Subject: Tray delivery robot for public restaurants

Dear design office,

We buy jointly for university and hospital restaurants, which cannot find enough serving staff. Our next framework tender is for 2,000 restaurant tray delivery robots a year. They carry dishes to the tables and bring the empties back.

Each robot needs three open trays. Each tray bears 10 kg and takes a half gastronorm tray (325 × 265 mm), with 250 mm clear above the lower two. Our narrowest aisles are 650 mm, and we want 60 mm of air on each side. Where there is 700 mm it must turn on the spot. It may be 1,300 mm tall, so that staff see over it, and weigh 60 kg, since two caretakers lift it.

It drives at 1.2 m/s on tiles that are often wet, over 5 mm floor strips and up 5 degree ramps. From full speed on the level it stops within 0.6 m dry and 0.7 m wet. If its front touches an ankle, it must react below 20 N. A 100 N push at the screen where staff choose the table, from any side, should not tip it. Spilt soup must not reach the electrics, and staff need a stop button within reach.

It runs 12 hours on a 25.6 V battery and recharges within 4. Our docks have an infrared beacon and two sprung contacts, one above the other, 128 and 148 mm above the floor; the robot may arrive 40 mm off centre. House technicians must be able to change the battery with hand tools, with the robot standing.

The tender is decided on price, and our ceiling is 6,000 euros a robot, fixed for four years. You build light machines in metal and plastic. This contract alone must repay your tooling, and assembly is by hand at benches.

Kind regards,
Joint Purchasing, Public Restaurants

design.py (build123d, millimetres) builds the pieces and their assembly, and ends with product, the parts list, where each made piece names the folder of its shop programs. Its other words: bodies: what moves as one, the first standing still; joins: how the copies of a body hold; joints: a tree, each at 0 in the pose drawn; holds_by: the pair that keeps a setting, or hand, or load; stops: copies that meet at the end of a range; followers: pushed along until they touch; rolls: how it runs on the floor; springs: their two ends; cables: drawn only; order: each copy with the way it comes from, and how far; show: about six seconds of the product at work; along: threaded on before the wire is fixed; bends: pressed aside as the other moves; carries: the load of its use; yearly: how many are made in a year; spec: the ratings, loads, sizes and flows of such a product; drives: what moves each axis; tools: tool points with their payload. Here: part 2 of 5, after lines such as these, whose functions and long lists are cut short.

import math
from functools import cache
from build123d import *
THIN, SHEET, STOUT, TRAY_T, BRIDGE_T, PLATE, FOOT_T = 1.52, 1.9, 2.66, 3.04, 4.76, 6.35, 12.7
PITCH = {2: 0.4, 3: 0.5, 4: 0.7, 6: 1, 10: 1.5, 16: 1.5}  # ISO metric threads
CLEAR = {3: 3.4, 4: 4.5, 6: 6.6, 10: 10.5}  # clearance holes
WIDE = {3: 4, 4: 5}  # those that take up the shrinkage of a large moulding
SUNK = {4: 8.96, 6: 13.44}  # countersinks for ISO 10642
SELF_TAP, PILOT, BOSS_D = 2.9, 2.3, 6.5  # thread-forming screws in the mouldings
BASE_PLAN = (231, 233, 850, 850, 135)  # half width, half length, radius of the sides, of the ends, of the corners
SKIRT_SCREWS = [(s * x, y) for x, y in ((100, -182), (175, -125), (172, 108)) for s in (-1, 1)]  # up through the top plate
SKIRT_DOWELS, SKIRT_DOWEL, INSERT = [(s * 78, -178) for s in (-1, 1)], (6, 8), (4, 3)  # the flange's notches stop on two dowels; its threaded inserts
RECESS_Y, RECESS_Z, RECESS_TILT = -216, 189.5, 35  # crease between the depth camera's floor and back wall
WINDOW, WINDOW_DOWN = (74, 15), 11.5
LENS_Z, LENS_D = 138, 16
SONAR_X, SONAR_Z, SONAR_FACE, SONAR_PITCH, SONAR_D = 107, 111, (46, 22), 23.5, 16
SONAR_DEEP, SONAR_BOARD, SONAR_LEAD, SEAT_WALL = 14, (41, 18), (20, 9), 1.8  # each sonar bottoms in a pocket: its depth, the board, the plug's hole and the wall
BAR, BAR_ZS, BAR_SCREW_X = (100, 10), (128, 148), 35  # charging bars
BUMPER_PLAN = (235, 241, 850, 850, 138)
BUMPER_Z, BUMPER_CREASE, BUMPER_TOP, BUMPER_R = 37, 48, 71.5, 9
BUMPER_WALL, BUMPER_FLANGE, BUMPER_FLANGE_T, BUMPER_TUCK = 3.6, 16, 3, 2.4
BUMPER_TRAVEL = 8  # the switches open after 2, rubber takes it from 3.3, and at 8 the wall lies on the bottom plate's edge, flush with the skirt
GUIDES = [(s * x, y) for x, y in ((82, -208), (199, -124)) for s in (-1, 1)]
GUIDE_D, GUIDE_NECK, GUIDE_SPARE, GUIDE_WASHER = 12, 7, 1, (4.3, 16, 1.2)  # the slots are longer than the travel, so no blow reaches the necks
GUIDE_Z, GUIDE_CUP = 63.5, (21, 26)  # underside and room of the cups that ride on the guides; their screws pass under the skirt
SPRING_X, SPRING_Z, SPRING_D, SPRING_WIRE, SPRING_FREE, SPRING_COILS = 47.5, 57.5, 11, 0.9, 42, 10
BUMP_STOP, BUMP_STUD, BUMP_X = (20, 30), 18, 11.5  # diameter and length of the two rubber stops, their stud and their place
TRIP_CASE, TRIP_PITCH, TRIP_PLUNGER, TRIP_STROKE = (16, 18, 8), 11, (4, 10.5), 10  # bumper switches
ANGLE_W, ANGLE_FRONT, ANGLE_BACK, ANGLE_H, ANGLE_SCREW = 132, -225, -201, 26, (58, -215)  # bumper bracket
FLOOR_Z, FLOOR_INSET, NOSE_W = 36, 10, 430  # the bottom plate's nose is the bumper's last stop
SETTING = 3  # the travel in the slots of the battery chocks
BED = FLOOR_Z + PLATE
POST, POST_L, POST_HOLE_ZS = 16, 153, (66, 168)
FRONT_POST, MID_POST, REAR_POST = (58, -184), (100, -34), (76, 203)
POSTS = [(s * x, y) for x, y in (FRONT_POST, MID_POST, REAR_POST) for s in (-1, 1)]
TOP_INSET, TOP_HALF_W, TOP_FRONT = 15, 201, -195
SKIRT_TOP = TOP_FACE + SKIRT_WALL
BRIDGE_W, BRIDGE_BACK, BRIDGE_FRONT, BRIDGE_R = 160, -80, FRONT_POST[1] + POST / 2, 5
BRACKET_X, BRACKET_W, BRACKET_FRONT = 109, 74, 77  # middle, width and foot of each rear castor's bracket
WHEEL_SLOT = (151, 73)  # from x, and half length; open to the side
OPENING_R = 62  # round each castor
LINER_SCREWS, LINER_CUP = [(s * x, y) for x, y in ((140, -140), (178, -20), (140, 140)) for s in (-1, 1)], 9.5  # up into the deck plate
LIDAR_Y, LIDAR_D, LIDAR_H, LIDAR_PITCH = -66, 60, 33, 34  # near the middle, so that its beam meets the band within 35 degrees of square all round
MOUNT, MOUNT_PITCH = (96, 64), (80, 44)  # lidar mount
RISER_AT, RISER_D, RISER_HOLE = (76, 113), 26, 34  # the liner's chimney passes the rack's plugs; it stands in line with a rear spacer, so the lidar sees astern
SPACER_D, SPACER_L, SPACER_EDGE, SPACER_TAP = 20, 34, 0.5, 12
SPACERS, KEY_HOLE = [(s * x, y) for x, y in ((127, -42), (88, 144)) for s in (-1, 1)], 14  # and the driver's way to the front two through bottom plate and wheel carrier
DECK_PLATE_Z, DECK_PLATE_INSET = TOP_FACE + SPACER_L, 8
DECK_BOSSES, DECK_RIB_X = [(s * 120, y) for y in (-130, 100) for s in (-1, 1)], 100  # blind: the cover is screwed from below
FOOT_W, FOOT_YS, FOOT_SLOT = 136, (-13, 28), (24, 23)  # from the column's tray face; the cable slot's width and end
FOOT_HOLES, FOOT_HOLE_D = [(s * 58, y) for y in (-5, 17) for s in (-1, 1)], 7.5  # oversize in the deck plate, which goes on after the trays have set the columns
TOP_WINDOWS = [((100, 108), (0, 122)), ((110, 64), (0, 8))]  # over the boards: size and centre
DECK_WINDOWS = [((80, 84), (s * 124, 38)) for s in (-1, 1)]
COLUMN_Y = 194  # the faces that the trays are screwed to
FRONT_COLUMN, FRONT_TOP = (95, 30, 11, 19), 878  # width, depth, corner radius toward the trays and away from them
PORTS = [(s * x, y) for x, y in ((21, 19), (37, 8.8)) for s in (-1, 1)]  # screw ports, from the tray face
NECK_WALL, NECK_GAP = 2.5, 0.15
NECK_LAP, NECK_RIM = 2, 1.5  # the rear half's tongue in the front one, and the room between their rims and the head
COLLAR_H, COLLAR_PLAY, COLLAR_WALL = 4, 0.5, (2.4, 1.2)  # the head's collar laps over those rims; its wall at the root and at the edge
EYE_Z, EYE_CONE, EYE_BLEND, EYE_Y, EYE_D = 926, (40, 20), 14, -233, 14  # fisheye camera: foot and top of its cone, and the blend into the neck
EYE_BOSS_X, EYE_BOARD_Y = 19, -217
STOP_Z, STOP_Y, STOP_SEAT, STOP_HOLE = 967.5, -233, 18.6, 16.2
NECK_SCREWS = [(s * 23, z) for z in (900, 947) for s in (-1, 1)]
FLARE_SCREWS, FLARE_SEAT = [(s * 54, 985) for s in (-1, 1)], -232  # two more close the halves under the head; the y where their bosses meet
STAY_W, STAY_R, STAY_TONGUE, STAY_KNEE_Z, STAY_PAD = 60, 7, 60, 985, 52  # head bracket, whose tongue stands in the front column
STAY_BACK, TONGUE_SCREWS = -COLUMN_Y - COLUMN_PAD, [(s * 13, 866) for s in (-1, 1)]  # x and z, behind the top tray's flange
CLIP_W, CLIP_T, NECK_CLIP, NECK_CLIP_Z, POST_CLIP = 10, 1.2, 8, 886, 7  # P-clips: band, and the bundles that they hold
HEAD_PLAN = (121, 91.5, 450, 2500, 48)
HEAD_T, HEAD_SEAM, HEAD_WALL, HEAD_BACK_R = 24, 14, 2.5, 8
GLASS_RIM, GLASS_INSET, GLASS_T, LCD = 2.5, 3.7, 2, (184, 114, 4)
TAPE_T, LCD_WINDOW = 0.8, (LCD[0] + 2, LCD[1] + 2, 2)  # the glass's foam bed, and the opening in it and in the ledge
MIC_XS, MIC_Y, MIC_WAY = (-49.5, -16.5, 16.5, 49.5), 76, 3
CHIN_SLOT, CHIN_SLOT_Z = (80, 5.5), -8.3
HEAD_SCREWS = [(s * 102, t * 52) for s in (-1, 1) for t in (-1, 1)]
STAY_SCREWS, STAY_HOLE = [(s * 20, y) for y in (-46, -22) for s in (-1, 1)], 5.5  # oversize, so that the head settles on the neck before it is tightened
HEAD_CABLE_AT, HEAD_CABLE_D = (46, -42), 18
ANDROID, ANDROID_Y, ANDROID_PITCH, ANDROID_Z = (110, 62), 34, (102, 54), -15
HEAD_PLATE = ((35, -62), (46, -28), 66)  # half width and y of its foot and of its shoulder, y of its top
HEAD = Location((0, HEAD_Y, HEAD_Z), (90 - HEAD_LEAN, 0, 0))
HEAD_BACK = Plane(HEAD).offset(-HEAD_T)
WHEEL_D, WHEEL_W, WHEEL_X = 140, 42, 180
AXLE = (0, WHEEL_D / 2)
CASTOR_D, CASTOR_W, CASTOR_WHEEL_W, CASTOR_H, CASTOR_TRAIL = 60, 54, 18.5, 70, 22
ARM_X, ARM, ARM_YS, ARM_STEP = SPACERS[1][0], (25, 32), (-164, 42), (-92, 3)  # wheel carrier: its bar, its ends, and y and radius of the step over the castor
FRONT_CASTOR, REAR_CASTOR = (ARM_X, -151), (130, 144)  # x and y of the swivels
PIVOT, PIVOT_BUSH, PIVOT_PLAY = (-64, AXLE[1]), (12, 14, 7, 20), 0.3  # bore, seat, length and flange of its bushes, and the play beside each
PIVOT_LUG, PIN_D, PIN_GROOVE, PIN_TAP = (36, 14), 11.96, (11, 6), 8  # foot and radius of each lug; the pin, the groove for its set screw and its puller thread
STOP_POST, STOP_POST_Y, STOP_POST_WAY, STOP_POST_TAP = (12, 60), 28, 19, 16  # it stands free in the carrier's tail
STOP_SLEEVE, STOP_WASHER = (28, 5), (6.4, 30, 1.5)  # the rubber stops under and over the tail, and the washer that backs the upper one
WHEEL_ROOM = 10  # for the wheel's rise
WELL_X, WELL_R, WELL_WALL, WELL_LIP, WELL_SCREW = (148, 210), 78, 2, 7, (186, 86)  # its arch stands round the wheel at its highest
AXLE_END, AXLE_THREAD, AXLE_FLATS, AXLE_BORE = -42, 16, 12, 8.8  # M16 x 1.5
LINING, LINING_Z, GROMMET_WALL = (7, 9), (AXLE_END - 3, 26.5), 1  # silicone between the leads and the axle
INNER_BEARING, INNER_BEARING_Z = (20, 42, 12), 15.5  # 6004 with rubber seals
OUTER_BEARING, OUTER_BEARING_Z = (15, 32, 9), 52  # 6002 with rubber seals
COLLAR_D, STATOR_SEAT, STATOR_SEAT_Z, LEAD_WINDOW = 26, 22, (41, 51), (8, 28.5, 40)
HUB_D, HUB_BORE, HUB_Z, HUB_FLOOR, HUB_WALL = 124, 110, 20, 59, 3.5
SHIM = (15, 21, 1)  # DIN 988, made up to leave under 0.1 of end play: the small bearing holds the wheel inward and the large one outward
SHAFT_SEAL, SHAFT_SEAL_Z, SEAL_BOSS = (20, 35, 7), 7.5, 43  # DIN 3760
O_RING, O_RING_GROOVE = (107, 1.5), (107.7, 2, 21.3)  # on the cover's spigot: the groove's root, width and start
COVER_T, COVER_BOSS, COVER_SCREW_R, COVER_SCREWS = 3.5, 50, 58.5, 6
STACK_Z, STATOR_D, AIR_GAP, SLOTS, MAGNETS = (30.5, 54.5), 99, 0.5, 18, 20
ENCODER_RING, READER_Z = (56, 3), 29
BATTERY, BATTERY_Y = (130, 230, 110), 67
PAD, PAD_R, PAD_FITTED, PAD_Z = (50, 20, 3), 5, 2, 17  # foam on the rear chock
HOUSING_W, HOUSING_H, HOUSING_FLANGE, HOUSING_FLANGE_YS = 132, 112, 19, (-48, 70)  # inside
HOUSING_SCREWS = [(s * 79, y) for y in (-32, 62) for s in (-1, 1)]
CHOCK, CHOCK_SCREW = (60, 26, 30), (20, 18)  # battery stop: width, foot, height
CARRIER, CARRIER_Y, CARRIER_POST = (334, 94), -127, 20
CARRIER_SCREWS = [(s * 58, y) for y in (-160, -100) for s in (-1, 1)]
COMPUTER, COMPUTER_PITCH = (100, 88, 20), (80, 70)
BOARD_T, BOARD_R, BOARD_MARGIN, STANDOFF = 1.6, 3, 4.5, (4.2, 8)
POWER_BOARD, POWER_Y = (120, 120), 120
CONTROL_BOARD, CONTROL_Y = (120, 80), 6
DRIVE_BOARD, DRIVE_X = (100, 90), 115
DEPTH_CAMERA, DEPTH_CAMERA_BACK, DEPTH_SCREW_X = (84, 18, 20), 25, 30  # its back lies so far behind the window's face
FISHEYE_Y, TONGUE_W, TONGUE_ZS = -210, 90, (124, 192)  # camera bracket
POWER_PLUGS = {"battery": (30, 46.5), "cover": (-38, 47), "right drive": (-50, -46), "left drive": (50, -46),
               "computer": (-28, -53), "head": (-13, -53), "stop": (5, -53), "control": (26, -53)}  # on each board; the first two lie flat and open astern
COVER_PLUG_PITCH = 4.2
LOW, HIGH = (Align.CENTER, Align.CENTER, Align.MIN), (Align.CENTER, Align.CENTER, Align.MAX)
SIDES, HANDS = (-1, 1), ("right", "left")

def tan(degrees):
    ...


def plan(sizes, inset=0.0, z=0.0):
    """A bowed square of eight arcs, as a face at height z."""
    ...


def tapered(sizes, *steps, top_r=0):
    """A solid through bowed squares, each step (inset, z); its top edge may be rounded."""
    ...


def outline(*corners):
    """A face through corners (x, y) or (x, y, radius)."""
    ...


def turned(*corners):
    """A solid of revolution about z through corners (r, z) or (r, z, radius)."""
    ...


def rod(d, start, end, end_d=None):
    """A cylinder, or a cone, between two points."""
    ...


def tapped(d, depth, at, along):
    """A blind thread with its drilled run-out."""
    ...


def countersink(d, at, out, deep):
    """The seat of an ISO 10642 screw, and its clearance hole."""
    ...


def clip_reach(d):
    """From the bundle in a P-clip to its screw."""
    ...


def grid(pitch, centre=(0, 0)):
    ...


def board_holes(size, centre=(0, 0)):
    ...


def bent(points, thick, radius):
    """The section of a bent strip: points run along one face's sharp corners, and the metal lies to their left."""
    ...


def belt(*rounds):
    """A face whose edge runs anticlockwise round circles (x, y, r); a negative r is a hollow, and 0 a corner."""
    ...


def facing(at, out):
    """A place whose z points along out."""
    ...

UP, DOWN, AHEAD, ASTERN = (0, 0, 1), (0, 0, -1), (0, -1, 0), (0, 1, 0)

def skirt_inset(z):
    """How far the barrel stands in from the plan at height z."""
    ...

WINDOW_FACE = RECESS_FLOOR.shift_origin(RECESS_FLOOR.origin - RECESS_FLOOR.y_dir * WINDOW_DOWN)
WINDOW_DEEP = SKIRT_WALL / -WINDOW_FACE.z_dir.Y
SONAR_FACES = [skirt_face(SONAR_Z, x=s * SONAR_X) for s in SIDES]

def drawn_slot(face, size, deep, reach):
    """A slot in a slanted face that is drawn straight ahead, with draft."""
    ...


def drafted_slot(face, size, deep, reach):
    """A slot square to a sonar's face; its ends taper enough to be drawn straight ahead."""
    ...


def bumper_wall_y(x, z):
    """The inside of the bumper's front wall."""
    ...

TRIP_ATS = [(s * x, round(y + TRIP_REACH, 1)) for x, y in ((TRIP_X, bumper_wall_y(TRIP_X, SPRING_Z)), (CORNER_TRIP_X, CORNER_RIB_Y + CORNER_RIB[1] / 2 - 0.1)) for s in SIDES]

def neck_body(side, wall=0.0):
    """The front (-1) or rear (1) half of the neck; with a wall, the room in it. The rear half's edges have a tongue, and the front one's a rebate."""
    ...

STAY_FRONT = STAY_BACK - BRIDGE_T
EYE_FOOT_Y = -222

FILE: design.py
@cache
def neck_front_room():
    with BuildPart() as room:
        add(neck_body(-1, NECK_WALL))
        add(rod(EYE_CONE[0] - 12.5, (0, EYE_FOOT_Y + 1, EYE_Z), (0, EYE_Y + NECK_WALL, EYE_Z), EYE_CONE[1] - 3))
        add(rod(STOP_SEAT + 4, (0, STOP_Y + NECK_WALL, STOP_Z), (0, STOP_Y - 14, STOP_Z), STOP_SEAT + 4.8), mode=Mode.SUBTRACT)
    return room.part


@cache
def neck_bosses():
    """Four for the screws that close the neck on its bracket, two for those under the head, and two for the camera."""
    bosses = []
    for (x, z), y, deep in (*((p, STAY_FRONT, 10) for p in NECK_SCREWS), *((p, FLARE_SEAT, 8) for p in FLARE_SCREWS), *(((s * EYE_BOSS_X, EYE_Z), EYE_BOARD_Y, 7) for s in SIDES)):
        with BuildPart() as boss:
            add(rod(BOSS_D - 0.5, (x, y, z), (x, y - 30, z), BOSS_D + 0.2))
            add(neck_body(-1, NECK_WALL / 2) + rod(BOSS_D + 1, (x, -200, z), (x, -214, z)), mode=Mode.INTERSECT)
            add(rod(PILOT + 0.1, (x, y + 0.5, z), (x, y - deep, z), PILOT - 0.1), mode=Mode.SUBTRACT)
        bosses.append(boss.part)
    return bosses


@cache
def neck_front_openings():
    return [rod(EYE_D + 0.4, (0, EYE_Y + NECK_WALL + 0.5, EYE_Z), (0, EYE_Y - 1, EYE_Z)),
            rod(STOP_HOLE, (0, STOP_Y + NECK_WALL + 0.5, STOP_Z), (0, STOP_Y - 1, STOP_Z)),
            rod(STOP_SEAT, (0, STOP_Y, STOP_Z), (0, STOP_Y - 22, STOP_Z), STOP_SEAT + 0.8)]


@cache
def neck_front_outside():
    with BuildPart() as outside:
        add(neck_body(-1))
        add(rod(EYE_CONE[0], (0, EYE_FOOT_Y, EYE_Z), (0, EYE_Y, EYE_Z), EYE_CONE[1]))
        fillet([e for e in outside.faces().filter_by(GeomType.CONE).edges() if e.geom_type == GeomType.BSPLINE], EYE_BLEND)
    return outside.part


@cache
def make_neck_front():
    with BuildPart() as shell:
        add(neck_front_outside())
        add(neck_front_room(), mode=Mode.SUBTRACT)
        add(neck_bosses())
        for opening in neck_front_openings():
            add(opening, mode=Mode.SUBTRACT)
        split(bisect_by=HEAD_BACK.offset(-NECK_RIM), keep=Keep.BOTTOM)
    return shell.part


NECK_CUPS = [*(((x, STAY_BACK, z), 9) for x, z in NECK_SCREWS), *(((x, FLARE_SEAT, z), 38) for x, z in FLARE_SCREWS)]  # each screw's seat, and the way from there out of the rear half


@cache
def neck_rear_room():
    with BuildPart() as room:
        add(neck_body(1, NECK_WALL))
        add([rod(10.2, at, Vector(at) + (0, long, 0), 10.2 + 2 * long * tan(0.8)) for at, long in NECK_CUPS], mode=Mode.SUBTRACT)
    return room.part


@cache
def neck_rear_openings():
    return [facing(at, ASTERN) * turned((0, -0.5), (1.6, -0.5), (1.6, 2.2), (3.1, 2.2), (3.1 + long * tan(0.8), long), (0, long)) for at, long in NECK_CUPS]


@cache
def make_neck_rear():
    with BuildPart() as shell:
        add(neck_body(1))
        add(neck_rear_room(), mode=Mode.SUBTRACT)
        add([rod(9.8, (x, FLARE_SEAT, z), (x, FLARE_SEAT + 9, z), 10.1) for x, z in FLARE_SCREWS])  # the upper cups reach on into the front half
        add(neck_rear_openings(), mode=Mode.SUBTRACT)
        split(bisect_by=HEAD_BACK.offset(-NECK_RIM), keep=Keep.BOTTOM)
    return shell.part


TAPE_Z = -GLASS_T - TAPE_T
LEDGE_Z = TAPE_Z - HEAD_WALL


@cache
def bezel_room():
    with BuildPart() as room:
        add(tapered(HEAD_PLAN, (HEAD_WALL, -HEAD_SEAM - 1), (HEAD_WALL + 0.4, LEDGE_Z)))
        add(tapered(HEAD_PLAN, (1.15, -HEAD_SEAM - 1), (1.25, -HEAD_SEAM + 1.7)))  # rebate for the rear shell's lip
        for x, y in HEAD_SCREWS:
            add(rod(BOSS_D - 0.3, (x, y, -HEAD_SEAM), (x, y, LEDGE_Z + 1), BOSS_D + 0.1), mode=Mode.SUBTRACT)
            add(rod(PILOT + 0.1, (x, y, -HEAD_SEAM - 1), (x, y, -HEAD_SEAM + 9), PILOT - 0.1))
    return room.part


def chin_slot(reach):
    with BuildPart() as slot:
        with BuildSketch(Plane.XZ.offset(HEAD_PLAN[1] - 4)):
            with Locations((0, CHIN_SLOT_Z)):
                SlotOverall(*CHIN_SLOT)
        extrude(amount=reach)
    return slot.part


@cache
def make_head_bezel():
    with BuildPart() as bezel:
        add(tapered(HEAD_PLAN, (0, -HEAD_SEAM), (0.5, 0)))
        fillet(bezel.edges().group_by(Axis.Z)[-1], 1.5)
        add(bezel_room(), mode=Mode.SUBTRACT)
        add(tapered(HEAD_PLAN, (GLASS_RIM + 0.1, TAPE_Z), (GLASS_RIM, 1)), mode=Mode.SUBTRACT)
        with BuildSketch(Plane.XY.offset(LEDGE_Z)):
            RectangleRounded(*LCD_WINDOW)
            with Locations(*[(x, MIC_Y) for x in MIC_XS]):
                Circle(MIC_WAY / 2)
        extrude(amount=HEAD_WALL, mode=Mode.SUBTRACT)
        add(chin_slot(8), mode=Mode.SUBTRACT)
    return bezel.part


HEAD_FLOOR = HEAD_WALL - HEAD_T


@cache
def head_shell_room():
    with BuildPart() as room:
        add(tapered(HEAD_PLAN, (HEAD_WALL + 0.3, HEAD_FLOOR), (HEAD_WALL, -HEAD_SEAM + 2.5)))
        fillet(room.edges().group_by(Axis.Z)[0], HEAD_BACK_R - HEAD_WALL)
        add([rod(11, (x, y, HEAD_FLOOR - 1), (x, y, -HEAD_SEAM), 10.5) for x, y in HEAD_SCREWS], mode=Mode.SUBTRACT)
        for x, y in grid(ANDROID_PITCH, (0, ANDROID_Y)):
            add(rod(BOSS_D, (x, y, HEAD_FLOOR - 1), (x, y, ANDROID_Z), BOSS_D - 0.3), mode=Mode.SUBTRACT)
            add(rod(PILOT - 0.05, (x, y, HEAD_FLOOR - 0.5), (x, y, ANDROID_Z + 1), PILOT + 0.1))
    return room.part


@cache
def head_shell_openings():
    cuts = [Pos(x, y, -HEAD_SEAM) * turned((0, 0.5), (1.6, 0.5), (1.6, -2.2), (3.1, -2.2), (3.3, -12), (0, -12)) for x, y in HEAD_SCREWS]
    return cuts + [rod(d, (x, y, -HEAD_T - 1), (x, y, HEAD_FLOOR + 0.5)) for d, (x, y) in ((HEAD_CABLE_D, HEAD_CABLE_AT), *((STAY_HOLE, p) for p in STAY_SCREWS))]


@cache
def neck_rim():
    """The widest that the neck is inside the head's collar, as a closed curve in the head's frame."""
    centre, points = Vector(0, HEAD_CABLE_AT[1]), []
    for way in (Vector(2 * math.cos(a), math.sin(a)).normalized() for a in (math.radians(7.5 + 15 * k) for k in range(24))):
        rays = [Axis(centre - (0, 0, HEAD_T + deep), way).located(HEAD) for deep in (NECK_RIM, COLLAR_H)]
        points.append(centre + way * max((at - ray.position).dot(ray.direction) for ray in rays for side in SIDES for at, _ in neck_body(side).find_intersection_points(ray)))
    return Edge.make_spline(points, periodic=True)


def round_neck(*steps):
    """A solid on the head's back whose side follows the neck's rim, each step (gap, z)."""
    places = [(neck_rim() @ (k / 36), (neck_rim() % (k / 36)).cross(Vector(UP))) for k in range(36)]
    return Solid.make_loft([Wire([Edge.make_spline([at + out * gap + (0, 0, z) for at, out in places], periodic=True, parameters=list(range(37)))]) for gap, z in steps], ruled=True)


@cache
def make_head_shell():
    with BuildPart() as shell:
        add(tapered(HEAD_PLAN, (0.35, -HEAD_T), (0, -HEAD_SEAM)))
        fillet(shell.edges().group_by(Axis.Z)[0], HEAD_BACK_R)
        add(tapered(HEAD_PLAN, (1.4, -HEAD_SEAM), (1.45, -HEAD_SEAM + 1.5)))  # lip
        add(round_neck(*((COLLAR_PLAY + thick, -HEAD_T - deep) for thick, deep in zip(COLLAR_WALL, (0, COLLAR_H)))))
        add(round_neck((COLLAR_PLAY - 0.05, -HEAD_T), (COLLAR_PLAY + 0.1, -HEAD_T - COLLAR_H - 1)), mode=Mode.SUBTRACT)
        add(head_shell_room(), mode=Mode.SUBTRACT)
        add(head_shell_openings(), mode=Mode.SUBTRACT)
    return shell.part


@cache
def make_glass_tape():
    with BuildPart() as tape:
        with BuildSketch():
            add(plan(HEAD_PLAN, GLASS_INSET))
            RectangleRounded(*LCD_WINDOW, mode=Mode.SUBTRACT)
            with Locations(*[(x, MIC_Y) for x in MIC_XS]):
                Circle(MIC_WAY / 2, mode=Mode.SUBTRACT)
        extrude(amount=TAPE_T)
    return tape.part


@cache
def make_cover_glass():
    with BuildPart() as glass:
        with BuildSketch(Plane.XY.offset(-GLASS_T)):
            add(plan(HEAD_PLAN, GLASS_INSET))
            with Locations(*[(x, MIC_Y) for x in MIC_XS]):
                Circle(1, mode=Mode.SUBTRACT)
        extrude(amount=GLASS_T)
    return glass.part


# ---------------------------------------------------------------- frame, all

CASTORS = [(s * x, y) for x, y in (FRONT_CASTOR, REAR_CASTOR) for s in SIDES]
STOP_POSTS = [(s * ARM_X, STOP_POST_Y) for s in SIDES]
WELL_SCREWS = [(s * WELL_SCREW[0], t * WELL_SCREW[1]) for s in SIDES for t in SIDES]
ANGLE_SCREWS = [(s * ANGLE_SCREW[0], ANGLE_SCREW[1]) for s in SIDES]
BATTERY_FRONT, BATTERY_BACK = (BATTERY_Y + s * BATTERY[1] / 2 for s in SIDES)
CHOCK_YS = BATTERY_FRONT, BATTERY_BACK + PAD_FITTED
CHOCK_SCREWS = [(s * CHOCK_SCREW[0], y + t * CHOCK_SCREW[1]) for t, y in zip(SIDES, CHOCK_YS) for s in SIDES]
TRIP_SCREWS, CORNER_TRIP_SCREWS = ([(x + t * TRIP_PITCH / 2, y) for x, y in pair for t in SIDES] for pair in (TRIP_ATS[:2], TRIP_ATS[2:]))  # M2
FLOOR_THREADS = WELL_SCREWS + ANGLE_SCREWS + CHOCK_SCREWS + HOUSING_SCREWS  # M4
MOUNT_SCREWS = grid(MOUNT_PITCH, (0, LIDAR_Y))
COLUMN_SCREWS, FOOT_SCREWS = ([(s * x, s * (COLUMN_Y + y)) for s in SIDES for x, y in holes] for holes in (PORTS, FOOT_HOLES))


@cache
def make_bottom_plate():
    body, nose = plan(BASE_PLAN, FLOOR_INSET), Pos(0, BUMPER_TRAVEL) * plan(BUMPER_PLAN, BUMPER_WALL + (BED - BUMPER_Z) * tan(1))
    with BuildPart() as plate:
        with BuildSketch() as blank:
            add(nose)
            Rectangle(NOSE_W, 2 * BUMPER_PLAN[1], align=(Align.CENTER, Align.MAX), mode=Mode.INTERSECT)
            add(body)
            for x, y in CASTORS:  # each castor swings in a round opening that runs out at the corner
                out = Vector(math.copysign(70, x), math.copysign(100, y))
                add(belt((x, y, OPENING_R), (x + out.X, y + out.Y, OPENING_R)), mode=Mode.SUBTRACT)
            with Locations(*[(s * (WHEEL_SLOT[0] + 50), 0) for s in SIDES]):
                RectangleRounded(100, 2 * WHEEL_SLOT[1], 6, mode=Mode.SUBTRACT)
            mouths = blank.edges().filter_by(GeomType.LINE).filter_by(Axis.Y, reverse=True)
            fillet([v for line in mouths for v in line.vertices() if min(face.outer_wire().distance_to(v) for face in (nose, body)) < 0.01], 5)
            with Locations(*SPACERS[:2]):
                Circle(KEY_HOLE / 2, mode=Mode.SUBTRACT)
        extrude(amount=PLATE)
        with Locations(*FLOOR_THREADS):
            Hole(2)
        with Locations(*CORNER_TRIP_SCREWS):
            Hole(1)
        with Locations(*STOP_POSTS):
            Hole(CLEAR[6] / 2)
        add([countersink(4, (x, y, 0), DOWN, PLATE) for x, y in GUIDES], mode=Mode.SUBTRACT)
    return plate.part


BRIDGE = [(BRIDGE_FRONT, CASTOR_H), (BRIDGE_BACK - BRIDGE_T, CASTOR_H), (BRIDGE_BACK - BRIDGE_T, BED)]


@cache
def make_castor_bridge():
    """It stiffens the bottom plate between the front castors' openings, and bears the board carrier."""
    with BuildPart() as bridge:
        with BuildSketch(Plane.YZ):
            add(bent(BRIDGE, BRIDGE_T, BRIDGE_R))
        extrude(amount=BRIDGE_W / 2, both=True)
        fillet(bridge.edges().filter_by(Axis.Z).group_by(Axis.Y)[0], 12)
        with Locations(*[(x, y, CASTOR_H) for x, y in CARRIER_SCREWS]):
            Hole(2)
    return bridge.part


BRACKET = [(BRACKET_FRONT + BRIDGE_T, BED), (BRACKET_FRONT + BRIDGE_T, CASTOR_H), (REAR_POST[1] - POST / 2, CASTOR_H)]


@cache
def make_castor_bracket():
    """It serves either side: one hole takes the castor, the other lets a driver through to the deck screw above."""
    with BuildPart() as bracket:
        with BuildSketch(Plane.YZ):
            add(bent(BRACKET, BRIDGE_T, BRIDGE_R))
        extrude(amount=BRACKET_W / 2, both=True)
        fillet(bracket.edges().filter_by(Axis.Z).group_by(Axis.Y)[-1], 3)
        with Locations(*[(s * (REAR_CASTOR[0] - BRACKET_X), REAR_CASTOR[1], CASTOR_H) for s in SIDES]):
            Hole(CLEAR[10] / 2)
    return bracket.part


POST_TAP, POST_CROSS_TAP, DOWEL_HOLE = 12, 9, SKIRT_DOWEL[0] - 0.02


@cache
def make_post():
    with BuildPart() as post:
        Box(POST, POST, POST_L, align=LOW)
        add(tapped(6, POST_TAP, (0, 0, POST_L), DOWN), mode=Mode.SUBTRACT)
        add([tapped(4, POST_CROSS_TAP, (0, -POST / 2, z - BED), ASTERN) for z in POST_HOLE_ZS], mode=Mode.SUBTRACT)
    return post.part


@cache
def make_top_plate():
    with BuildPart() as plate:
        with BuildSketch():
            add(plan(BASE_PLAN, TOP_INSET))
            with Locations((0, TOP_FRONT)):  # clear of the skirt's recess and tabs, and of its rear edges as it is drawn off ahead
                Rectangle(2 * TOP_HALF_W, 500, align=(Align.CENTER, Align.MIN), mode=Mode.INTERSECT)
            with Locations((0, LIDAR_Y)):
                Circle(LIDAR_D / 2 + 2, mode=Mode.SUBTRACT)
            with Locations(RISER_AT):
                Circle(RISER_HOLE / 2, mode=Mode.SUBTRACT)
            for size, centre in TOP_WINDOWS:
                with Locations(centre):
                    RectangleRounded(*size, 12, mode=Mode.SUBTRACT)
        extrude(amount=PLATE)
        for places, d in ((MOUNT_SCREWS, 4), (SPACERS, CLEAR[6]), (SKIRT_SCREWS, WIDE[3]), (SKIRT_DOWELS, DOWEL_HOLE)):
            with Locations(*places):
                Hole(d / 2)
        add([countersink(6, (x, y, PLATE), UP, PLATE) for x, y in POSTS], mode=Mode.SUBTRACT)
    return plate.part


@cache
def make_lidar_mount():
    with BuildPart() as mount:
        with BuildSketch():
            RectangleRounded(*MOUNT, 6)
            Circle(8, mode=Mode.SUBTRACT)
            with GridLocations(*MOUNT_PITCH, 2, 2):
                Circle(CLEAR[4] / 2, mode=Mode.SUBTRACT)
            with GridLocations(LIDAR_PITCH, LIDAR_PITCH, 2, 2):
                Circle(CLEAR[3] / 2, mode=Mode.SUBTRACT)
        extrude(amount=TRAY_T)
    return mount.part


@cache
def make_deck_spacer():
    with BuildPart() as spacer:
        Cylinder(SPACER_D / 2, SPACER_L, align=LOW)
        chamfer(spacer.edges().filter_by(GeomType.CIRCLE), SPACER_EDGE)
        Hole((6 - PITCH[6]) / 2)
        add([rod(6, (0, 0, z), (0, 0, z + way * SPACER_TAP)) for z, way in ((0, 1), (SPACER_L, -1))], mode=Mode.SUBTRACT)  # M6 at both ends
    return spacer.part


@cache
def make_deck_plate():
    with BuildPart() as plate:
        with BuildSketch():
            add(plan(BASE_PLAN, DECK_PLATE_INSET))
            with Locations(RISER_AT):
                Circle(RISER_HOLE / 2, mode=Mode.SUBTRACT)
            for size, centre in DECK_WINDOWS:
                with Locations(centre):
                    RectangleRounded(*size, 12, mode=Mode.SUBTRACT)
            with Locations(*SPACERS):
                Circle(CLEAR[6] / 2, mode=Mode.SUBTRACT)
            with Locations(*FOOT_SCREWS):
                Circle(FOOT_HOLE_D / 2, mode=Mode.SUBTRACT)
        extrude(amount=PLATE)
        with Locations(*LINER_SCREWS):
            Hole(2)
        with Locations(*DECK_BOSSES):
            Hole(CLEAR[3] / 2)
    return plate.part


@cache
def make_foot_block():
    (near, far), half, slot = FOOT_YS, FOOT_W / 2, FOOT_SLOT[0] / 2
    with BuildPart() as block:
        with BuildSketch():
            add(outline((-half, near, 4), (-slot, near, 4), (-slot, FOOT_SLOT[1], 5), (slot, FOOT_SLOT[1], 5), (slot, near, 4), (half, near, 4), (half, far, 18), (-half, far, 18)))
        extrude(amount=FOOT_T)
        with Locations(*FOOT_HOLES):
            Hole(3)
        add([countersink(6, (x, y, 0), DOWN, FOOT_T) for x, y in PORTS], mode=Mode.SUBTRACT)
    return block.part


def head_yz(y, z):
    at = (HEAD * Pos(0, y, z)).position
    return at.Y, at.Z


STAY_ELBOW = Plane(HEAD).to_local_coords(Vector(0, STAY_BACK, STAY_KNEE_Z)).Y
STAY = [(STAY_BACK, FRONT_TOP - STAY_TONGUE), (STAY_BACK, STAY_KNEE_Z), *(head_yz(STAY_ELBOW + up, -HEAD_T - BRIDGE_T) for up in (0, STAY_PAD))]
STAY_THREADS = [*TONGUE_SCREWS, (clip_reach(NECK_CLIP), NECK_CLIP_Z)]  # M4


@cache
def make_head_bracket():
    with BuildPart() as bracket:
        with BuildSketch(Plane.YZ):
            add(bent(STAY, BRIDGE_T, STAY_R))
        extrude(amount=STAY_W / 2, both=True)
        chamfer(bracket.edges().filter_by(Axis.Y).group_by(Axis.Z)[0], 3)
        with BuildSketch(Plane.XZ.offset(-STAY_BACK)):
            with Locations(*NECK_SCREWS):
                Circle(CLEAR[3] / 2)
            with Locations(*STAY_THREADS):
                Circle(2)
        extrude(amount=BRIDGE_T, mode=Mode.SUBTRACT)
        with BuildSketch(HEAD_BACK):
            with Locations(*STAY_SCREWS):
                Circle(2)
        extrude(amount=-BRIDGE_T, mode=Mode.SUBTRACT)
    return bracket.part


@cache
def make_head_plate():
    """Bonded in the head shell, it takes a push on the screen into the bracket's screws."""
    (neck, foot), (half, shoulder), top = HEAD_PLATE
    with BuildPart() as plate:
        with BuildSketch():
            add(outline((-neck, foot, 5), (neck, foot, 5), (neck, shoulder, 5), (half, shoulder, 5), (half, top, 5), (-half, top, 5), (-half, shoulder, 5), (-neck, shoulder, 5)))
        extrude(amount=TRAY_T)
        with Locations(*STAY_SCREWS):
            Hole(STAY_HOLE / 2)
    return plate.part



FLANGE_T = (PIVOT_BUSH[1] - PIVOT_BUSH[0]) / 2
CHEEK = ARM[0] / 2 + PIVOT_PLAY + FLANGE_T  # from the carrier's middle to each lug
PIN_L, PIN_EDGE, LEAD_IN = round(2 * (CHEEK + PLATE)), 0.8, 0.5


def rocked(z):
    """The carrier's angle at which a corner of its tail reaches height z."""
    tail, rise = ARM_YS[1] - PIVOT[0], z - PIVOT[1]
    return round(math.degrees(math.asin(rise / math.hypot(tail, ARM[1] / 2)) - math.atan2(math.copysign(ARM[1] / 2, rise), tail)), 1)


SLEEVE_ZS = BED, BED + STOP_POST[1] - STOP_SLEEVE[1]
ROCK = rocked(SLEEVE_ZS[0] + STOP_SLEEVE[1]), rocked(SLEEVE_ZS[1])  # enough for a 10 mm sill under the castor, or under the wheel


@cache
def axle_hole():
    with BuildSketch() as hole:
        Circle(AXLE_THREAD / 2 + 0.1)
        Rectangle(AXLE_FLATS + 0.1, 2 * AXLE_THREAD, mode=Mode.INTERSECT)
    return hole.face()

@cache
def make_wheel_carrier():
    """A bar about the wheel's axle; the castor's stem screws into its nose."""
    (front, back), (step, radius), half = ARM_YS, ARM_STEP, ARM[1] / 2
    bore, seat = PIVOT_BUSH[0], CASTOR_H - AXLE[1]
    with BuildPart() as carrier:
        with BuildSketch(Plane.YZ):
            add(outline((front, seat), (step, seat, radius), (step, -half), (back, -half), (back, half), (front, half)))
            add(axle_hole(), mode=Mode.SUBTRACT)
            with Locations((PIVOT[0], 0)):
                Circle(bore / 2, mode=Mode.SUBTRACT)
        extrude(amount=ARM[0] / 2, both=True)
        add([rod(bore + 2 * LEAD_IN, (s * ARM[0] / 2, PIVOT[0], 0), (s * (ARM[0] / 2 - LEAD_IN), PIVOT[0], 0), bore) for s in SIDES], mode=Mode.SUBTRACT)
        for y, d in ((FRONT_CASTOR[1], 10), (SPACERS[0][1], KEY_HOLE), (STOP_POST_Y, STOP_POST_WAY)):
            with Locations((0, y, half)):
                Hole(d / 2)
        add(rod(6, (0, PIVOT[0], 0), (0, PIVOT[0], half)), mode=Mode.SUBTRACT)  # M6, for the pin's set screw
    return carrier.part


@cache
def make_pivot_lug():
    """Its face toward the carrier lies on z = 0. All four are reamed in line after welding, which sets both wheels square."""
    (foot, radius), drop = PIVOT_LUG, PIVOT[1] - BED
    with BuildPart() as lug:
        with BuildSketch():
            add(belt((-foot / 2, -drop, 0), (foot / 2, -drop, 0), (0, 0, radius)))
            Circle(PIVOT_BUSH[1] / 2, mode=Mode.SUBTRACT)
        extrude(amount=-PLATE)
        chamfer(lug.faces().sort_by(Axis.Z)[-1].inner_wires()[0].edges(), LEAD_IN)
    return lug.part


@cache
def make_pivot_pin():
    """Its puller thread faces inboard."""
    with BuildPart() as pin:
        Cylinder(PIN_D / 2, PIN_L)
        chamfer(pin.edges().filter_by(GeomType.CIRCLE), PIN_EDGE)
        add(tube(PIN_GROOVE[0], PIN_D + 1, -PIN_GROOVE[1] / 2, PIN_GROOVE[1] / 2), mode=Mode.SUBTRACT)
        add(tapped(6, PIN_TAP, (0, 0, PIN_L / 2), DOWN), mode=Mode.SUBTRACT)
    return pin.part


@cache
def make_stop_post():
    d, long = STOP_POST
    with BuildPart() as post:
        Cylinder(d / 2, long, align=LOW)
        chamfer(post.edges().filter_by(GeomType.CIRCLE), LEAD_IN)
        add([tapped(6, STOP_POST_TAP, (0, 0, z), way) for z, way in ((0, UP), (long, DOWN))], mode=Mode.SUBTRACT)
    return post.part


SLEEVE_BORE = STOP_POST[0] - 0.4


@cache
def make_stop_sleeve():
    return tube(SLEEVE_BORE, STOP_SLEEVE[0], 0, STOP_SLEEVE[1])


@cache
def well_body(wall):
    """The arch over a wheel, drawn on the left side; with a wall, the room in it."""
    low, radius, centre = BED - bool(wall), WELL_R - wall, AXLE[1] + WHEEL_ROOM
    half = radius + (centre - low) * tan(1.5)
    with BuildPart() as body:
        with BuildSketch(Plane.YZ.offset(WELL_X[0] - 1)):
            add(belt((-half, low, 0), (half, low, 0), (AXLE[0], centre, radius)))
        extrude(amount=WELL_X[1] - WELL_X[0] + 2)
        for x, s in zip(WELL_X, SIDES):
            split(bisect_by=Plane((x - s * wall, 0, BED), z_dir=(-s, 0, -tan(1))))
        fillet([e for e in body.edges() if e.bounding_box().max.Z > low + 1 and e.bounding_box().size.X < 5], 5 - wall)
    return body.part


@cache
def well_notch():
    with BuildPart() as notch:
        with BuildSketch(Plane.YZ.offset(WELL_X[0] - 1)):
            add(belt((-SEAL_BOSS / 2 - 3.5, BED - 1, 0), (SEAL_BOSS / 2 + 3.5, BED - 1, 0), (0, AXLE[1] + WHEEL_ROOM, SEAL_BOSS / 2 + 2)))
        extrude(amount=WELL_WALL + 3)
    return notch.part


@cache
def make_wheel_well():
    with BuildPart() as well:
        with BuildSketch(Plane.XY.offset(BED)):
            with Locations((WELL_SCREW[0], 0)):
                RectangleRounded(14, 2 * WELL_SCREW[1] + 16, 5)
            with Locations((WELL_X[1], 0)):  # a lip that closes the plate's slot
                RectangleRounded(2 * WELL_LIP, 2 * WHEEL_SLOT[1] + 10, 5)
            with Locations(*WELL_SCREWS[2:]):
                Circle(CLEAR[4] / 2, mode=Mode.SUBTRACT)
        extrude(amount=2.5)
        add(well_body(0))
        add([well_body(WELL_WALL), well_notch()], mode=Mode.SUBTRACT)
    return well.part



INNER_END, OUTER_END = INNER_BEARING_Z + INNER_BEARING[2], OUTER_BEARING_Z + OUTER_BEARING[2]
AXLE_TIP, THREAD_END, SHIM_Z = OUTER_END - 0.5, 3 - ARM[0], OUTER_BEARING_Z - SHIM[2]
INNER_R, OUTER_R, SEAT_R = INNER_BEARING[0] / 2 - 0.007, OUTER_BEARING[0] / 2 - 0.006, STATOR_SEAT / 2 + 0.02  # the standing inner rings slide on g6 seats
AXLE_INBOARD = [(AXLE_THREAD / 2 - 1.2, AXLE_END), (AXLE_THREAD / 2, AXLE_END + 1.2), (AXLE_THREAD / 2, 0), (INNER_R - 0.6, 0), (INNER_R, 2), (INNER_R, INNER_END), (COLLAR_D / 2, INNER_END)]
AXLE_OUTBOARD = [(OUTER_R - 0.5, AXLE_TIP), (OUTER_R, AXLE_TIP - 1), (OUTER_R, SHIM_Z), (SEAT_R - 0.8, SHIM_Z), (SEAT_R, SHIM_Z - 1),
                 (SEAT_R, STATOR_SEAT_Z[0]), (COLLAR_D / 2, STATOR_SEAT_Z[0])]


@cache
def make_axle():
    wide, start, end = LEAD_WINDOW
    with BuildPart() as axle:
        add(turned((AXLE_BORE / 2, AXLE_END), *AXLE_INBOARD, *AXLE_OUTBOARD[::-1], (AXLE_BORE / 2, AXLE_TIP)))
        with Locations(*[(s * (AXLE_FLATS / 2 + 2), 0, 0) for s in SIDES]):  # flats take the motor's torque into the carrier
            Box(4, AXLE_THREAD, -AXLE_END, align=HIGH, mode=Mode.SUBTRACT)
        with BuildSketch(Plane.XZ):  # the leads come out of the bore here
            with Locations((0, (start + end) / 2)):
                SlotOverall(end - start, wide, rotation=90)
        extrude(amount=COLLAR_D, both=True, mode=Mode.SUBTRACT)
    return axle.part


@cache
def make_axle_lining():
    with BuildPart() as lining:
        with BuildSketch(Plane.XY.offset(LINING_Z[0])):
            Circle(LINING[1] / 2)
            Circle(LINING[0] / 2, mode=Mode.SUBTRACT)
        extrude(amount=LINING_Z[1] - LINING_Z[0])
    return lining.part


GROMMET, GROMMET_L = (LEAD_WINDOW[2] - LEAD_WINDOW[1], LEAD_WINDOW[0]), 8


@cache
def make_lead_grommet():
    with BuildPart() as grommet:
        with BuildSketch():
            SlotOverall(*(v + 0.3 for v in GROMMET))
        extrude(amount=-GROMMET_L, taper=1)
        with BuildSketch():  # its lip lies on the axle's collar
            SlotOverall(GROMMET[0] + 1.4, GROMMET[1] + 3)
        extrude(amount=GROMMET_WALL)
        with BuildSketch(Plane.XY.offset(-GROMMET_L)):
            SlotOverall(*(v - 2 * GROMMET_WALL for v in GROMMET))
        extrude(amount=GROMMET_L + GROMMET_WALL, taper=-1, mode=Mode.SUBTRACT)
    return grommet.part


HUB_FACE, HUB_BOSS_R, HUB_TAP = HUB_FLOOR + HUB_WALL, OUTER_BEARING[1] / 2 + 4, 8
HUB_SEAT_R, COVER_SEAT_R = (sizes[1] / 2 - 0.01 for sizes in (OUTER_BEARING, INNER_BEARING))  # N7
HUB_MOUTH = [(HUB_BORE / 2 + 0.6, HUB_Z), (HUB_BORE / 2, HUB_Z + 1.2)]  # leads the O-ring in
HUB_RIM = [HUB_MOUTH[0], (HUB_D / 2 - 0.8, HUB_Z), (HUB_D / 2, HUB_Z + 0.8)]
HUB_BACK = [(HUB_D / 2, HUB_FACE - 1.5), (HUB_D / 2 - 1.5, HUB_FACE), (HUB_BOSS_R + 3, HUB_FACE), (HUB_BOSS_R, OUTER_END + 4.5), (0, OUTER_END + 4.5)]
HUB_SEAT = [(HUB_SEAT_R + 0.5, OUTER_BEARING_Z), (HUB_SEAT_R, OUTER_BEARING_Z + 0.5), (HUB_SEAT_R, OUTER_END), (13, OUTER_END), (12.5, OUTER_END + 1), (0, OUTER_END + 1)]
HUB_WEB = [(HUB_BOSS_R, OUTER_BEARING_Z), (HUB_BOSS_R + 0.5, HUB_FLOOR, 2), (HUB_BORE / 2 - 3, HUB_FLOOR, 2), (HUB_BORE / 2 - 2.5, STACK_Z[1])]
COVER_HOLES = [(COVER_SCREW_R * math.cos(math.tau * k / COVER_SCREWS), COVER_SCREW_R * math.sin(math.tau * k / COVER_SCREWS)) for k in range(COVER_SCREWS)]


@cache
def make_hub():
    with BuildPart() as hub:
        add(turned(*HUB_RIM, *HUB_BACK, *HUB_SEAT[::-1], *HUB_WEB, (HUB_BORE / 2, STACK_Z[1]), HUB_MOUTH[1]))
        add([tapped(3, HUB_TAP, (x, y, HUB_Z), UP) for x, y in COVER_HOLES], mode=Mode.SUBTRACT)
    return hub.part


COVER_Z, RING_Z, SPIGOT_R, SPIGOT_Z = HUB_Z - COVER_T, INNER_END - ENCODER_RING[1], HUB_BORE / 2 - 0.02, HUB_Z + 5.2
SEAL_SEAT_R = SHAFT_SEAL[1] / 2  # H8
COVER_BACK = [(SEAL_SEAT_R + 0.6, SHAFT_SEAL_Z), (SEAL_BOSS / 2 - 0.2, SHAFT_SEAL_Z), (SEAL_BOSS / 2, INNER_BEARING_Z - 2.5, 1.5), (COVER_BOSS / 2 - 0.5, INNER_BEARING_Z - 2.5),
              (COVER_BOSS / 2, COVER_Z, 2), (HUB_D / 2 - 0.3, COVER_Z)]
COVER_SPIGOT = [(HUB_D / 2 - 0.3, HUB_Z), (SPIGOT_R, HUB_Z), (SPIGOT_R, SPIGOT_Z - 0.4), (SPIGOT_R - 0.4, SPIGOT_Z)]
COVER_WEB = [(SPIGOT_R - 3.5, SPIGOT_Z), (SPIGOT_R - 4, HUB_Z, 1.5), (COVER_BOSS / 2 + 2, HUB_Z, 1.5), (COVER_BOSS / 2 + 1.5, RING_Z)]
COVER_NOSE = [(COVER_BOSS / 2, RING_Z), (COVER_BOSS / 2, INNER_END - 0.5), (COVER_BOSS / 2 - 0.5, INNER_END)]
COVER_SEAT = [(COVER_SEAT_R + 0.5, INNER_END), (COVER_SEAT_R, INNER_END - 0.5), (COVER_SEAT_R, INNER_BEARING_Z), (SEAL_SEAT_R, INNER_BEARING_Z)]


@cache
def make_hub_cover():
    with BuildPart() as cover:
        add(turned(*COVER_BACK, *COVER_SPIGOT, *COVER_WEB, *COVER_NOSE, *COVER_SEAT, (SEAL_SEAT_R, SHAFT_SEAL_Z + 0.6)))
        root, wide, start = O_RING_GROOVE
        add(tube(root, HUB_BORE, start, start + wide), mode=Mode.SUBTRACT)
        with Locations(*[(x, y, HUB_Z) for x, y in COVER_HOLES]):
            Hole(CLEAR[3] / 2)
    return cover.part


@cache
def make_tyre():
    bore, tread, half = HUB_D / 2 + 0.05, WHEEL_D / 2, WHEEL_W / 2
    with BuildPart() as tyre:
        add(turned((bore, -half), (tread, -half, 6), (tread, half, 6), (bore, half)))
    return tyre.part



GUIDE_L = GUIDE_Z - BED
GUIDE_TOP = GUIDE_L + BUMPER_FLANGE_T + 0.3
GUIDE_PROFILE = [(GUIDE_NECK / 2 - 0.3, GUIDE_TOP), (GUIDE_NECK / 2, GUIDE_TOP - 0.3), (GUIDE_NECK / 2, GUIDE_L), (GUIDE_D / 2, GUIDE_L), (GUIDE_D / 2, 0)]


@cache
def make_bumper_guide():
    with BuildPart() as guide:
        add(turned((0, GUIDE_TOP), *GUIDE_PROFILE, (0, 0)))
        Hole(2)  # M4, right through
    return guide.part


ANGLE = [(ANGLE_FRONT, BED), (ANGLE_BACK, BED), (ANGLE_BACK, BED + ANGLE_H)]


@cache
def make_bumper_bracket():
    with BuildPart() as bracket:
        with BuildSketch(Plane.YZ):
            add(bent(ANGLE, STOUT, STOUT))
        extrude(amount=ANGLE_W / 2, both=True)
        for places, d in ((ANGLE_SCREWS, CLEAR[4]), (TRIP_SCREWS, 2)):
            with Locations(*[(x, y, BED) for x, y in places]):
                Hole(d / 2)
        add([rod(d, (s * x, ANGLE_BACK, SPRING_Z), (s * x, ANGLE_BACK - STOUT, SPRING_Z)) for x, d in ((SPRING_X, 6), (BUMP_X, CLEAR[6])) for s in SIDES], mode=Mode.SUBTRACT)
    return bracket.part


SPRING_SEAT_Y = ANGLE_BACK - STOUT
SPRING_L = round(SPRING_SEAT_Y - bumper_wall_y(SPRING_X + SPRING_D / 2, SPRING_Z), 1)


@cache
def make_bumper_spring():
    with BuildPart() as spring:
        Cylinder(SPRING_D / 2, SPRING_L, align=LOW)
        Hole(SPRING_D / 2 - SPRING_WIRE)
    return spring.part


HAT = [(-HOUSING_W / 2 - HOUSING_FLANGE, 0), (-HOUSING_W / 2, 0), (-HOUSING_W / 2, HOUSING_H), (HOUSING_W / 2, HOUSING_H), (HOUSING_W / 2, 0), (HOUSING_W / 2 + HOUSING_FLANGE, 0)]
HOUSING_STANDOFFS = board_holes(POWER_BOARD, (0, POWER_Y)) + board_holes(CONTROL_BOARD, (0, CONTROL_Y))


@cache
def make_battery_housing():
    with BuildPart() as housing:
        with BuildSketch(Plane.XZ.offset(-BATTERY_Y)):
            add(bent(HAT, THIN, THIN))
        extrude(amount=BATTERY[1] / 2, both=True)
        with Locations((0, HOUSING_FLANGE_YS[1], 0)):  # the flanges stop short of the castors
            Box(2 * HOUSING_W, BATTERY[1], 2 * THIN, align=(Align.CENTER, Align.MIN, Align.MIN), mode=Mode.SUBTRACT)
        with BuildSketch(Plane.YZ):  # vents
            with Locations((BATTERY_Y, HOUSING_H / 2)):
                with GridLocations(40, 0, 5, 1):
                    SlotOverall(60, 16, rotation=90)
        extrude(amount=HOUSING_W, both=True, mode=Mode.SUBTRACT)
        with Locations(*HOUSING_SCREWS):
            Hole(CLEAR[4] / 2, depth=THIN)
        with Locations(*[(x, y, HOUSING_H) for x, y in HOUSING_STANDOFFS]):
            Hole(STANDOFF[0] / 2, depth=THIN)
    return housing.part


CHOCK_SECTION = [(-CHOCK[1], 0), (0, 0), (0, CHOCK[2])]


@cache
def make_battery_chock():
    with BuildPart() as chock:
        with BuildSketch(Plane.YZ):
            add(bent(CHOCK_SECTION, SHEET, SHEET))
        extrude(amount=CHOCK[0] / 2, both=True)
        fillet(chock.edges().filter_by(Axis.Y).group_by(Axis.Z)[-1], 4)
        with BuildSketch():
            with Locations(*[(s * CHOCK_SCREW[0], -CHOCK_SCREW[1]) for s in SIDES]):
                SlotOverall(CLEAR[4] + SETTING, CLEAR[4], rotation=90)
        extrude(amount=SHEET, mode=Mode.SUBTRACT)
    return chock.part


@cache
def make_battery_pad():
    with BuildPart() as pad:
        with BuildSketch():
            RectangleRounded(*PAD[:2], PAD_R)
        extrude(amount=PAD[2])
    return pad.part


CARRIER_STANDOFFS = [p for s in SIDES for p in board_holes(DRIVE_BOARD, (s * DRIVE_X, CARRIER_Y))]
COMPUTER_SCREWS = grid(COMPUTER_PITCH, (0, CARRIER_Y))


@cache
def make_board_carrier():
    with BuildPart() as carrier:
        with BuildSketch():
            with Locations((0, CARRIER_Y)):
                RectangleRounded(*CARRIER, 4)
            for places, d in ((CARRIER_SCREWS, CLEAR[4]), (COMPUTER_SCREWS, CLEAR[3]), (CARRIER_STANDOFFS, STANDOFF[0])):
                with Locations(*places):
                    Circle(d / 2, mode=Mode.SUBTRACT)
        extrude(amount=SHEET)
    return carrier.part


def bare_board(size):
    with BuildPart() as board:
        with BuildSketch():
            RectangleRounded(*size, BOARD_R)
            with Locations(*board_holes(size)):
                Circle(1.6, mode=Mode.SUBTRACT)
        extrude(amount=BOARD_T)
    return board.part


@cache
def make_power_board():
    x, y = POWER_PLUGS["cover"]
    with BuildPart() as board:
        add(bare_board(POWER_BOARD))
        with Locations(*[(x + s * 1.5 * COVER_PLUG_PITCH, y + 6.4) for s in SIDES]):  # for the pegs of the rear cover's socket
            Hole(1.5)
    return board.part


@cache
def make_control_board():
    return bare_board(CONTROL_BOARD)


@cache
def make_drive_board():
    return bare_board(DRIVE_BOARD)


DEPTH_SEAT = WINDOW_FACE.offset(-DEPTH_CAMERA_BACK)
WING_Y = FRONT_POST[1] - POST / 2 - SHEET
TONGUE = [(WING_Y, TONGUE_ZS[1]), *((y, DEPTH_SEAT.origin.Z + (y - DEPTH_SEAT.origin.Y) / tan(RECESS_TILT)) for y in (WING_Y, FISHEYE_Y)), (FISHEYE_Y, TONGUE_ZS[0])]
WING_SCREWS = [(s * FRONT_POST[0], POST_HOLE_ZS[1]) for s in SIDES]


@cache
def make_camera_bracket():
    half, slit, edge, top, foot = TONGUE_W / 2, TONGUE_W / 2 + 3, FRONT_POST[0] + POST / 2, TONGUE_ZS[1], POST_HOLE_ZS[1] - 9
    root = TONGUE[1][1] + 3.5
    with BuildPart() as bracket:
        with BuildSketch(Plane.YZ):
            add(bent(TONGUE, SHEET, SHEET))
        extrude(amount=half, both=True)
        with BuildSketch(Plane.XZ.offset(-WING_Y)):  # wings that lie on the posts
            for s in SIDES:
                add(outline((s * half, top), (s * half, root), (s * slit, root), (s * slit, foot, 3), (s * edge, foot, 3), (s * edge, top, 3)))
            with Locations(*WING_SCREWS):
                Circle(CLEAR[4] / 2, mode=Mode.SUBTRACT)
        extrude(amount=-SHEET)
        with BuildSketch(DEPTH_SEAT):
            SlotOverall(18, 10)
            with Locations(*[(s * DEPTH_SCREW_X, 0) for s in SIDES]):
                Circle(CLEAR[3] / 2)
        extrude(amount=-SHEET, mode=Mode.SUBTRACT)
        with BuildSketch(Plane.XZ.offset(-FISHEYE_Y)):
            with Locations((0, LENS_Z)):
                RectangleRounded(17, 17, 1)
            with Locations(*[(s * EYE_BOSS_X, LENS_Z) for s in SIDES]):  # for clinch nuts
                Circle(STANDOFF[0] / 2)
        extrude(amount=-SHEET, mode=Mode.SUBTRACT)
    return bracket.part


@cache
def make_depth_window():
    with BuildPart() as window:
        add(drawn_slot(WINDOW_FACE, [v - 0.2 for v in WINDOW], WINDOW_DEEP, 0))
    return window.part


SONAR_SLEEVE_T = SONAR_DEEP - BOARD_T


@cache
def make_sonar_sleeve():
    """It fills the pocket down to the sonar's board; its face follows the skirt's curve, just under it."""
    face, inset = SONAR_FACES[1], skirt_inset(SONAR_Z + SONAR_FACE[1] / 2)
    with BuildPart() as sleeve:
        add(drafted_slot(Plane.XY, SONAR_FACE, SONAR_SLEEVE_T, 0))
        add(face.to_local_coords(Solid.extrude(plan(BASE_PLAN, inset), (0, 0, SKIRT_TOP))), mode=Mode.INTERSECT)
        with GridLocations(SONAR_PITCH, 0, 2, 1):
            Hole(SONAR_D / 2 - 0.2)
        chamfer([wire.edge() for wire in sleeve.faces().sort_by(Axis.Z)[0].inner_wires()], 0.5)
    return sleeve.part


BAR_TAP, BAR_HOLE_XS = 7, (-BAR_SCREW_X, 0, BAR_SCREW_X)  # two screws, and the terminal post between them


@cache
def make_charging_bar():
    with BuildPart() as bar:
        Box(BAR[0], BAR[1], BAR[1], align=LOW)
        add([tapped(3, BAR_TAP, (x, 0, 0), UP) for x in BAR_HOLE_XS], mode=Mode.SUBTRACT)
    return bar.part


# ---------------------------------------------------------------- standard parts

def shank(d, length):
    tip = 0.6 * PITCH[d]
    return [(0, -length), (d / 2 - tip, -length), (d / 2, tip - length)]


def with_socket(body, top, key):
    with BuildPart() as screw:
        add(body)
        with BuildSketch(Plane.XY.offset(top)):
            RegularPolygon(key / 2, 6, major_radius=False)
        extrude(amount=-0.52 * key, mode=Mode.SUBTRACT)
    return screw.part


def with_cross(body, top, span):
    with BuildPart() as screw:
        add(body)
        with Locations((0, 0, top)):
            for turn in (0, 90):
                Box(span, span / 4.5, span / 2.3, rotation=(0, 0, turn), align=HIGH, mode=Mode.SUBTRACT)
    return screw.part


@cache
def make_button_screw(d, length):  # ISO 7380
    head, high, key = {3: (5.7, 1.65, 2), 4: (7.6, 2.2, 2.5), 6: (10.5, 3.3, 4)}[d]
    return with_socket(turned(*shank(d, length), (d / 2, 0), (head / 2, 0), (head / 2, 0.15 * high), (0.36 * head, 0.75 * high, 0.3 * head), (0.2 * head + 0.3, high), (0, high)), high, key)


@cache
def make_cap_screw(d, length):  # ISO 4762
    head, key = {2: (3.8, 1.5), 3: (5.5, 2.5)}[d]
    return with_socket(turned(*shank(d, length), (d / 2, 0), (head / 2, 0), (head / 2, 0.9 * d), (0.45 * head, d), (0, d)), d, key)


@cache
def make_countersunk_screw(d, length):  # ISO 10642
    return with_socket(turned(*shank(d, length), (d / 2, (d - SUNK[d]) / 2), (SUNK[d] / 2, 0), (0, 0)), 0, {4: 2.5, 6: 4}[d])


@cache
def make_pan_screw(length):  # ISO 7045 M3
    return with_cross(turned(*shank(3, length), (1.5, 0), (2.8, 0), (2.8, 2.4, 1.3), (0, 2.4)), 2.4, 3)


@cache
def make_tapping_screw(length):
    return with_cross(turned((0, -length), (0.3, -length), (SELF_TAP / 2, 2.3 - length), (SELF_TAP / 2, 0), (2.75, 0), (2.75, 2.4, 1.1), (0, 2.4)), 2.4, 3)


def tube(bore, outside, start, end):
    with BuildPart() as ring:
        with BuildSketch(Plane.XY.offset(start)):
            Circle(outside / 2)
            Circle(bore / 2, mode=Mode.SUBTRACT)
        extrude(amount=end - start)
    return ring.part


@cache
def make_washer(bore, outside, thick):
    return tube(bore, outside, 0, thick)


@cache
def make_set_screw(d, length):  # ISO 4026
    return with_socket(turned(*shank(d, length), (d / 2, 0), (0, 0)), 0, d / 2)


@cache
def make_clinch_nut():  # M3
    with BuildPart() as nut:
        add(turned((1.5, -0.9), (STANDOFF[0] / 2, -0.9), (STANDOFF[0] / 2, 0), (3.15, 0), (3.15, 1.5), (1.5, 1.5)))
    return nut.part


CLIP_LEGS = 2 * CLIP_T + 0.2


@cache
def make_cable_clip(d):
    """A nylon P-clip; its bundle runs along y, above the origin."""
    outer, end = d / 2 + CLIP_T, clip_reach(d) + CLIP_W / 2
    with BuildPart() as clip:
        with BuildSketch(Plane.XZ):
            Rectangle(end, CLIP_LEGS, align=(Align.MIN, Align.MIN))
            with Locations((0, outer)):
                Circle(outer)
                Circle(d / 2, mode=Mode.SUBTRACT)
            with Locations((0, CLIP_T)):
                Rectangle(end, CLIP_LEGS - 2 * CLIP_T, align=(Align.MIN, Align.MIN), mode=Mode.SUBTRACT)
        extrude(amount=CLIP_W / 2, both=True)
        fillet(clip.edges().filter_by(Axis.Z).group_by(Axis.X)[-1], 0.4 * CLIP_W)
        with Locations((clip_reach(d), 0)):
            Hole(2.2)
    return clip.part


@cache
def make_standoff():
    return tube(3, STANDOFF[0], 0, STANDOFF[1])


@cache
def make_nut(d, flats, high):
    with BuildPart() as nut:
        with BuildSketch():
            RegularPolygon(flats / 2, 6, major_radius=False)
        extrude(amount=high)
        add(turned((0, 0), (flats / 2, 0), (0.58 * flats, 0.05 * flats), (0.58 * flats, high - 0.05 * flats), (flats / 2, high), (0, high)), mode=Mode.INTERSECT)
        Hole(d / 2)
    return nut.part


@cache
def make_dowel(d, length):  # ISO 2338
    with BuildPart() as dowel:
        Cylinder(d / 2, length, align=LOW)
        chamfer(dowel.edges().filter_by(GeomType.CIRCLE), d / 10)
    return dowel.part


@cache
def make_stud():
    with BuildPart() as stud:
        add(turned((0, 0), (3, 0), (3, 24.4), (2.4, 25), (0, 25)))
    return stud.part


@cache
def make_bearing_ring(sizes, outer):
    bore, outside, wide = sizes
    race, play = bore + 0.318 * (outside - bore), 0.1 * outer
    with BuildPart() as ring:
        if outer:
            add([tube(outside - (race - bore) / 2, outside, 0, wide), tube(race, outside, 0.3, wide - 0.3)])  # its seals stand back from its faces
        add([tube(bore, race + 2 * play, 0, wide), tube(bore, race + 2 + 2 * play, wide / 3 - play / 2, 2 * wide / 3 + play / 2)], mode=Mode.SUBTRACT if outer else Mode.ADD)
    return ring.part


@cache
def make_pivot_bush():
    bore, seat, long, flange = PIVOT_BUSH
    end = FLANGE_T - long
    with BuildPart() as bush:
        add(turned((bore / 2, end), (seat / 2 - 0.2, end), (seat / 2, end + 0.6), (seat / 2, 0), (flange / 2, 0), (flange / 2, FLANGE_T), (bore / 2, FLANGE_T, 0.9)))
    return bush.part


@cache
def make_bump_stop_stud():
    with BuildPart() as stud:
        add(turned(*shank(6, BUMP_STUD), (3, 0), (BUMP_STOP[0] / 2 - 0.3, 0), (BUMP_STOP[0] / 2 - 0.3, 2), (0, 2)))
    return stud.part


@cache
def make_bump_stop():
    r, high = BUMP_STOP[0] / 2, BUMP_STOP[1]
    with BuildPart() as rubber:
        add(turned((0, 2), (r, 2), (r, high, 3), (0, high)))
    return rubber.part


@cache
def make_shaft_seal():
    """Its dust lip and air side lie at z = 0; the lips are drawn as they sit on the shaft."""
    r, deep, wide = SHAFT_SEAL[0] / 2, (SHAFT_SEAL[1] - SHAFT_SEAL[0]) / 2, SHAFT_SEAL[2]
    ring = [(0.93, 0), (1, 0.1), (1, 0.9), (0.93, 1), (0.76, 1), (0.72, 0.95), (0.72, 0.28)]
    lips = [(0.3, 0.28), (0.25, 0.42), (0.3, 0.56), (0.4, 0.62), (0.36, 0.88), (0.3, 0.95), (0.23, 0.95), (0, 0.72), (0.205, 0.28), (0.21, 0.18), (0, 0.1), (0, 0.04), (0.22, 0)]
    with BuildPart() as seal:
        add(turned(*[(r + a * deep, b * wide) for a, b in ring], *[(r + a * wide, b * wide) for a, b in lips]))
    return seal.part


@cache
def make_o_ring():
    with BuildPart() as ring:  # stretched into its groove
        Torus((O_RING_GROOVE[0] + O_RING[1]) / 2, O_RING[1] / 2)
    return ring.part


@cache
def make_insert():  # M3
    return tube(3, INSERT[0], -INSERT[1], 0)


LOCK_WASHER_T, LUG_T, LUG_BARREL, LUG_SLEEVE = 0.8, 0.8, 4, (5.5, 16)
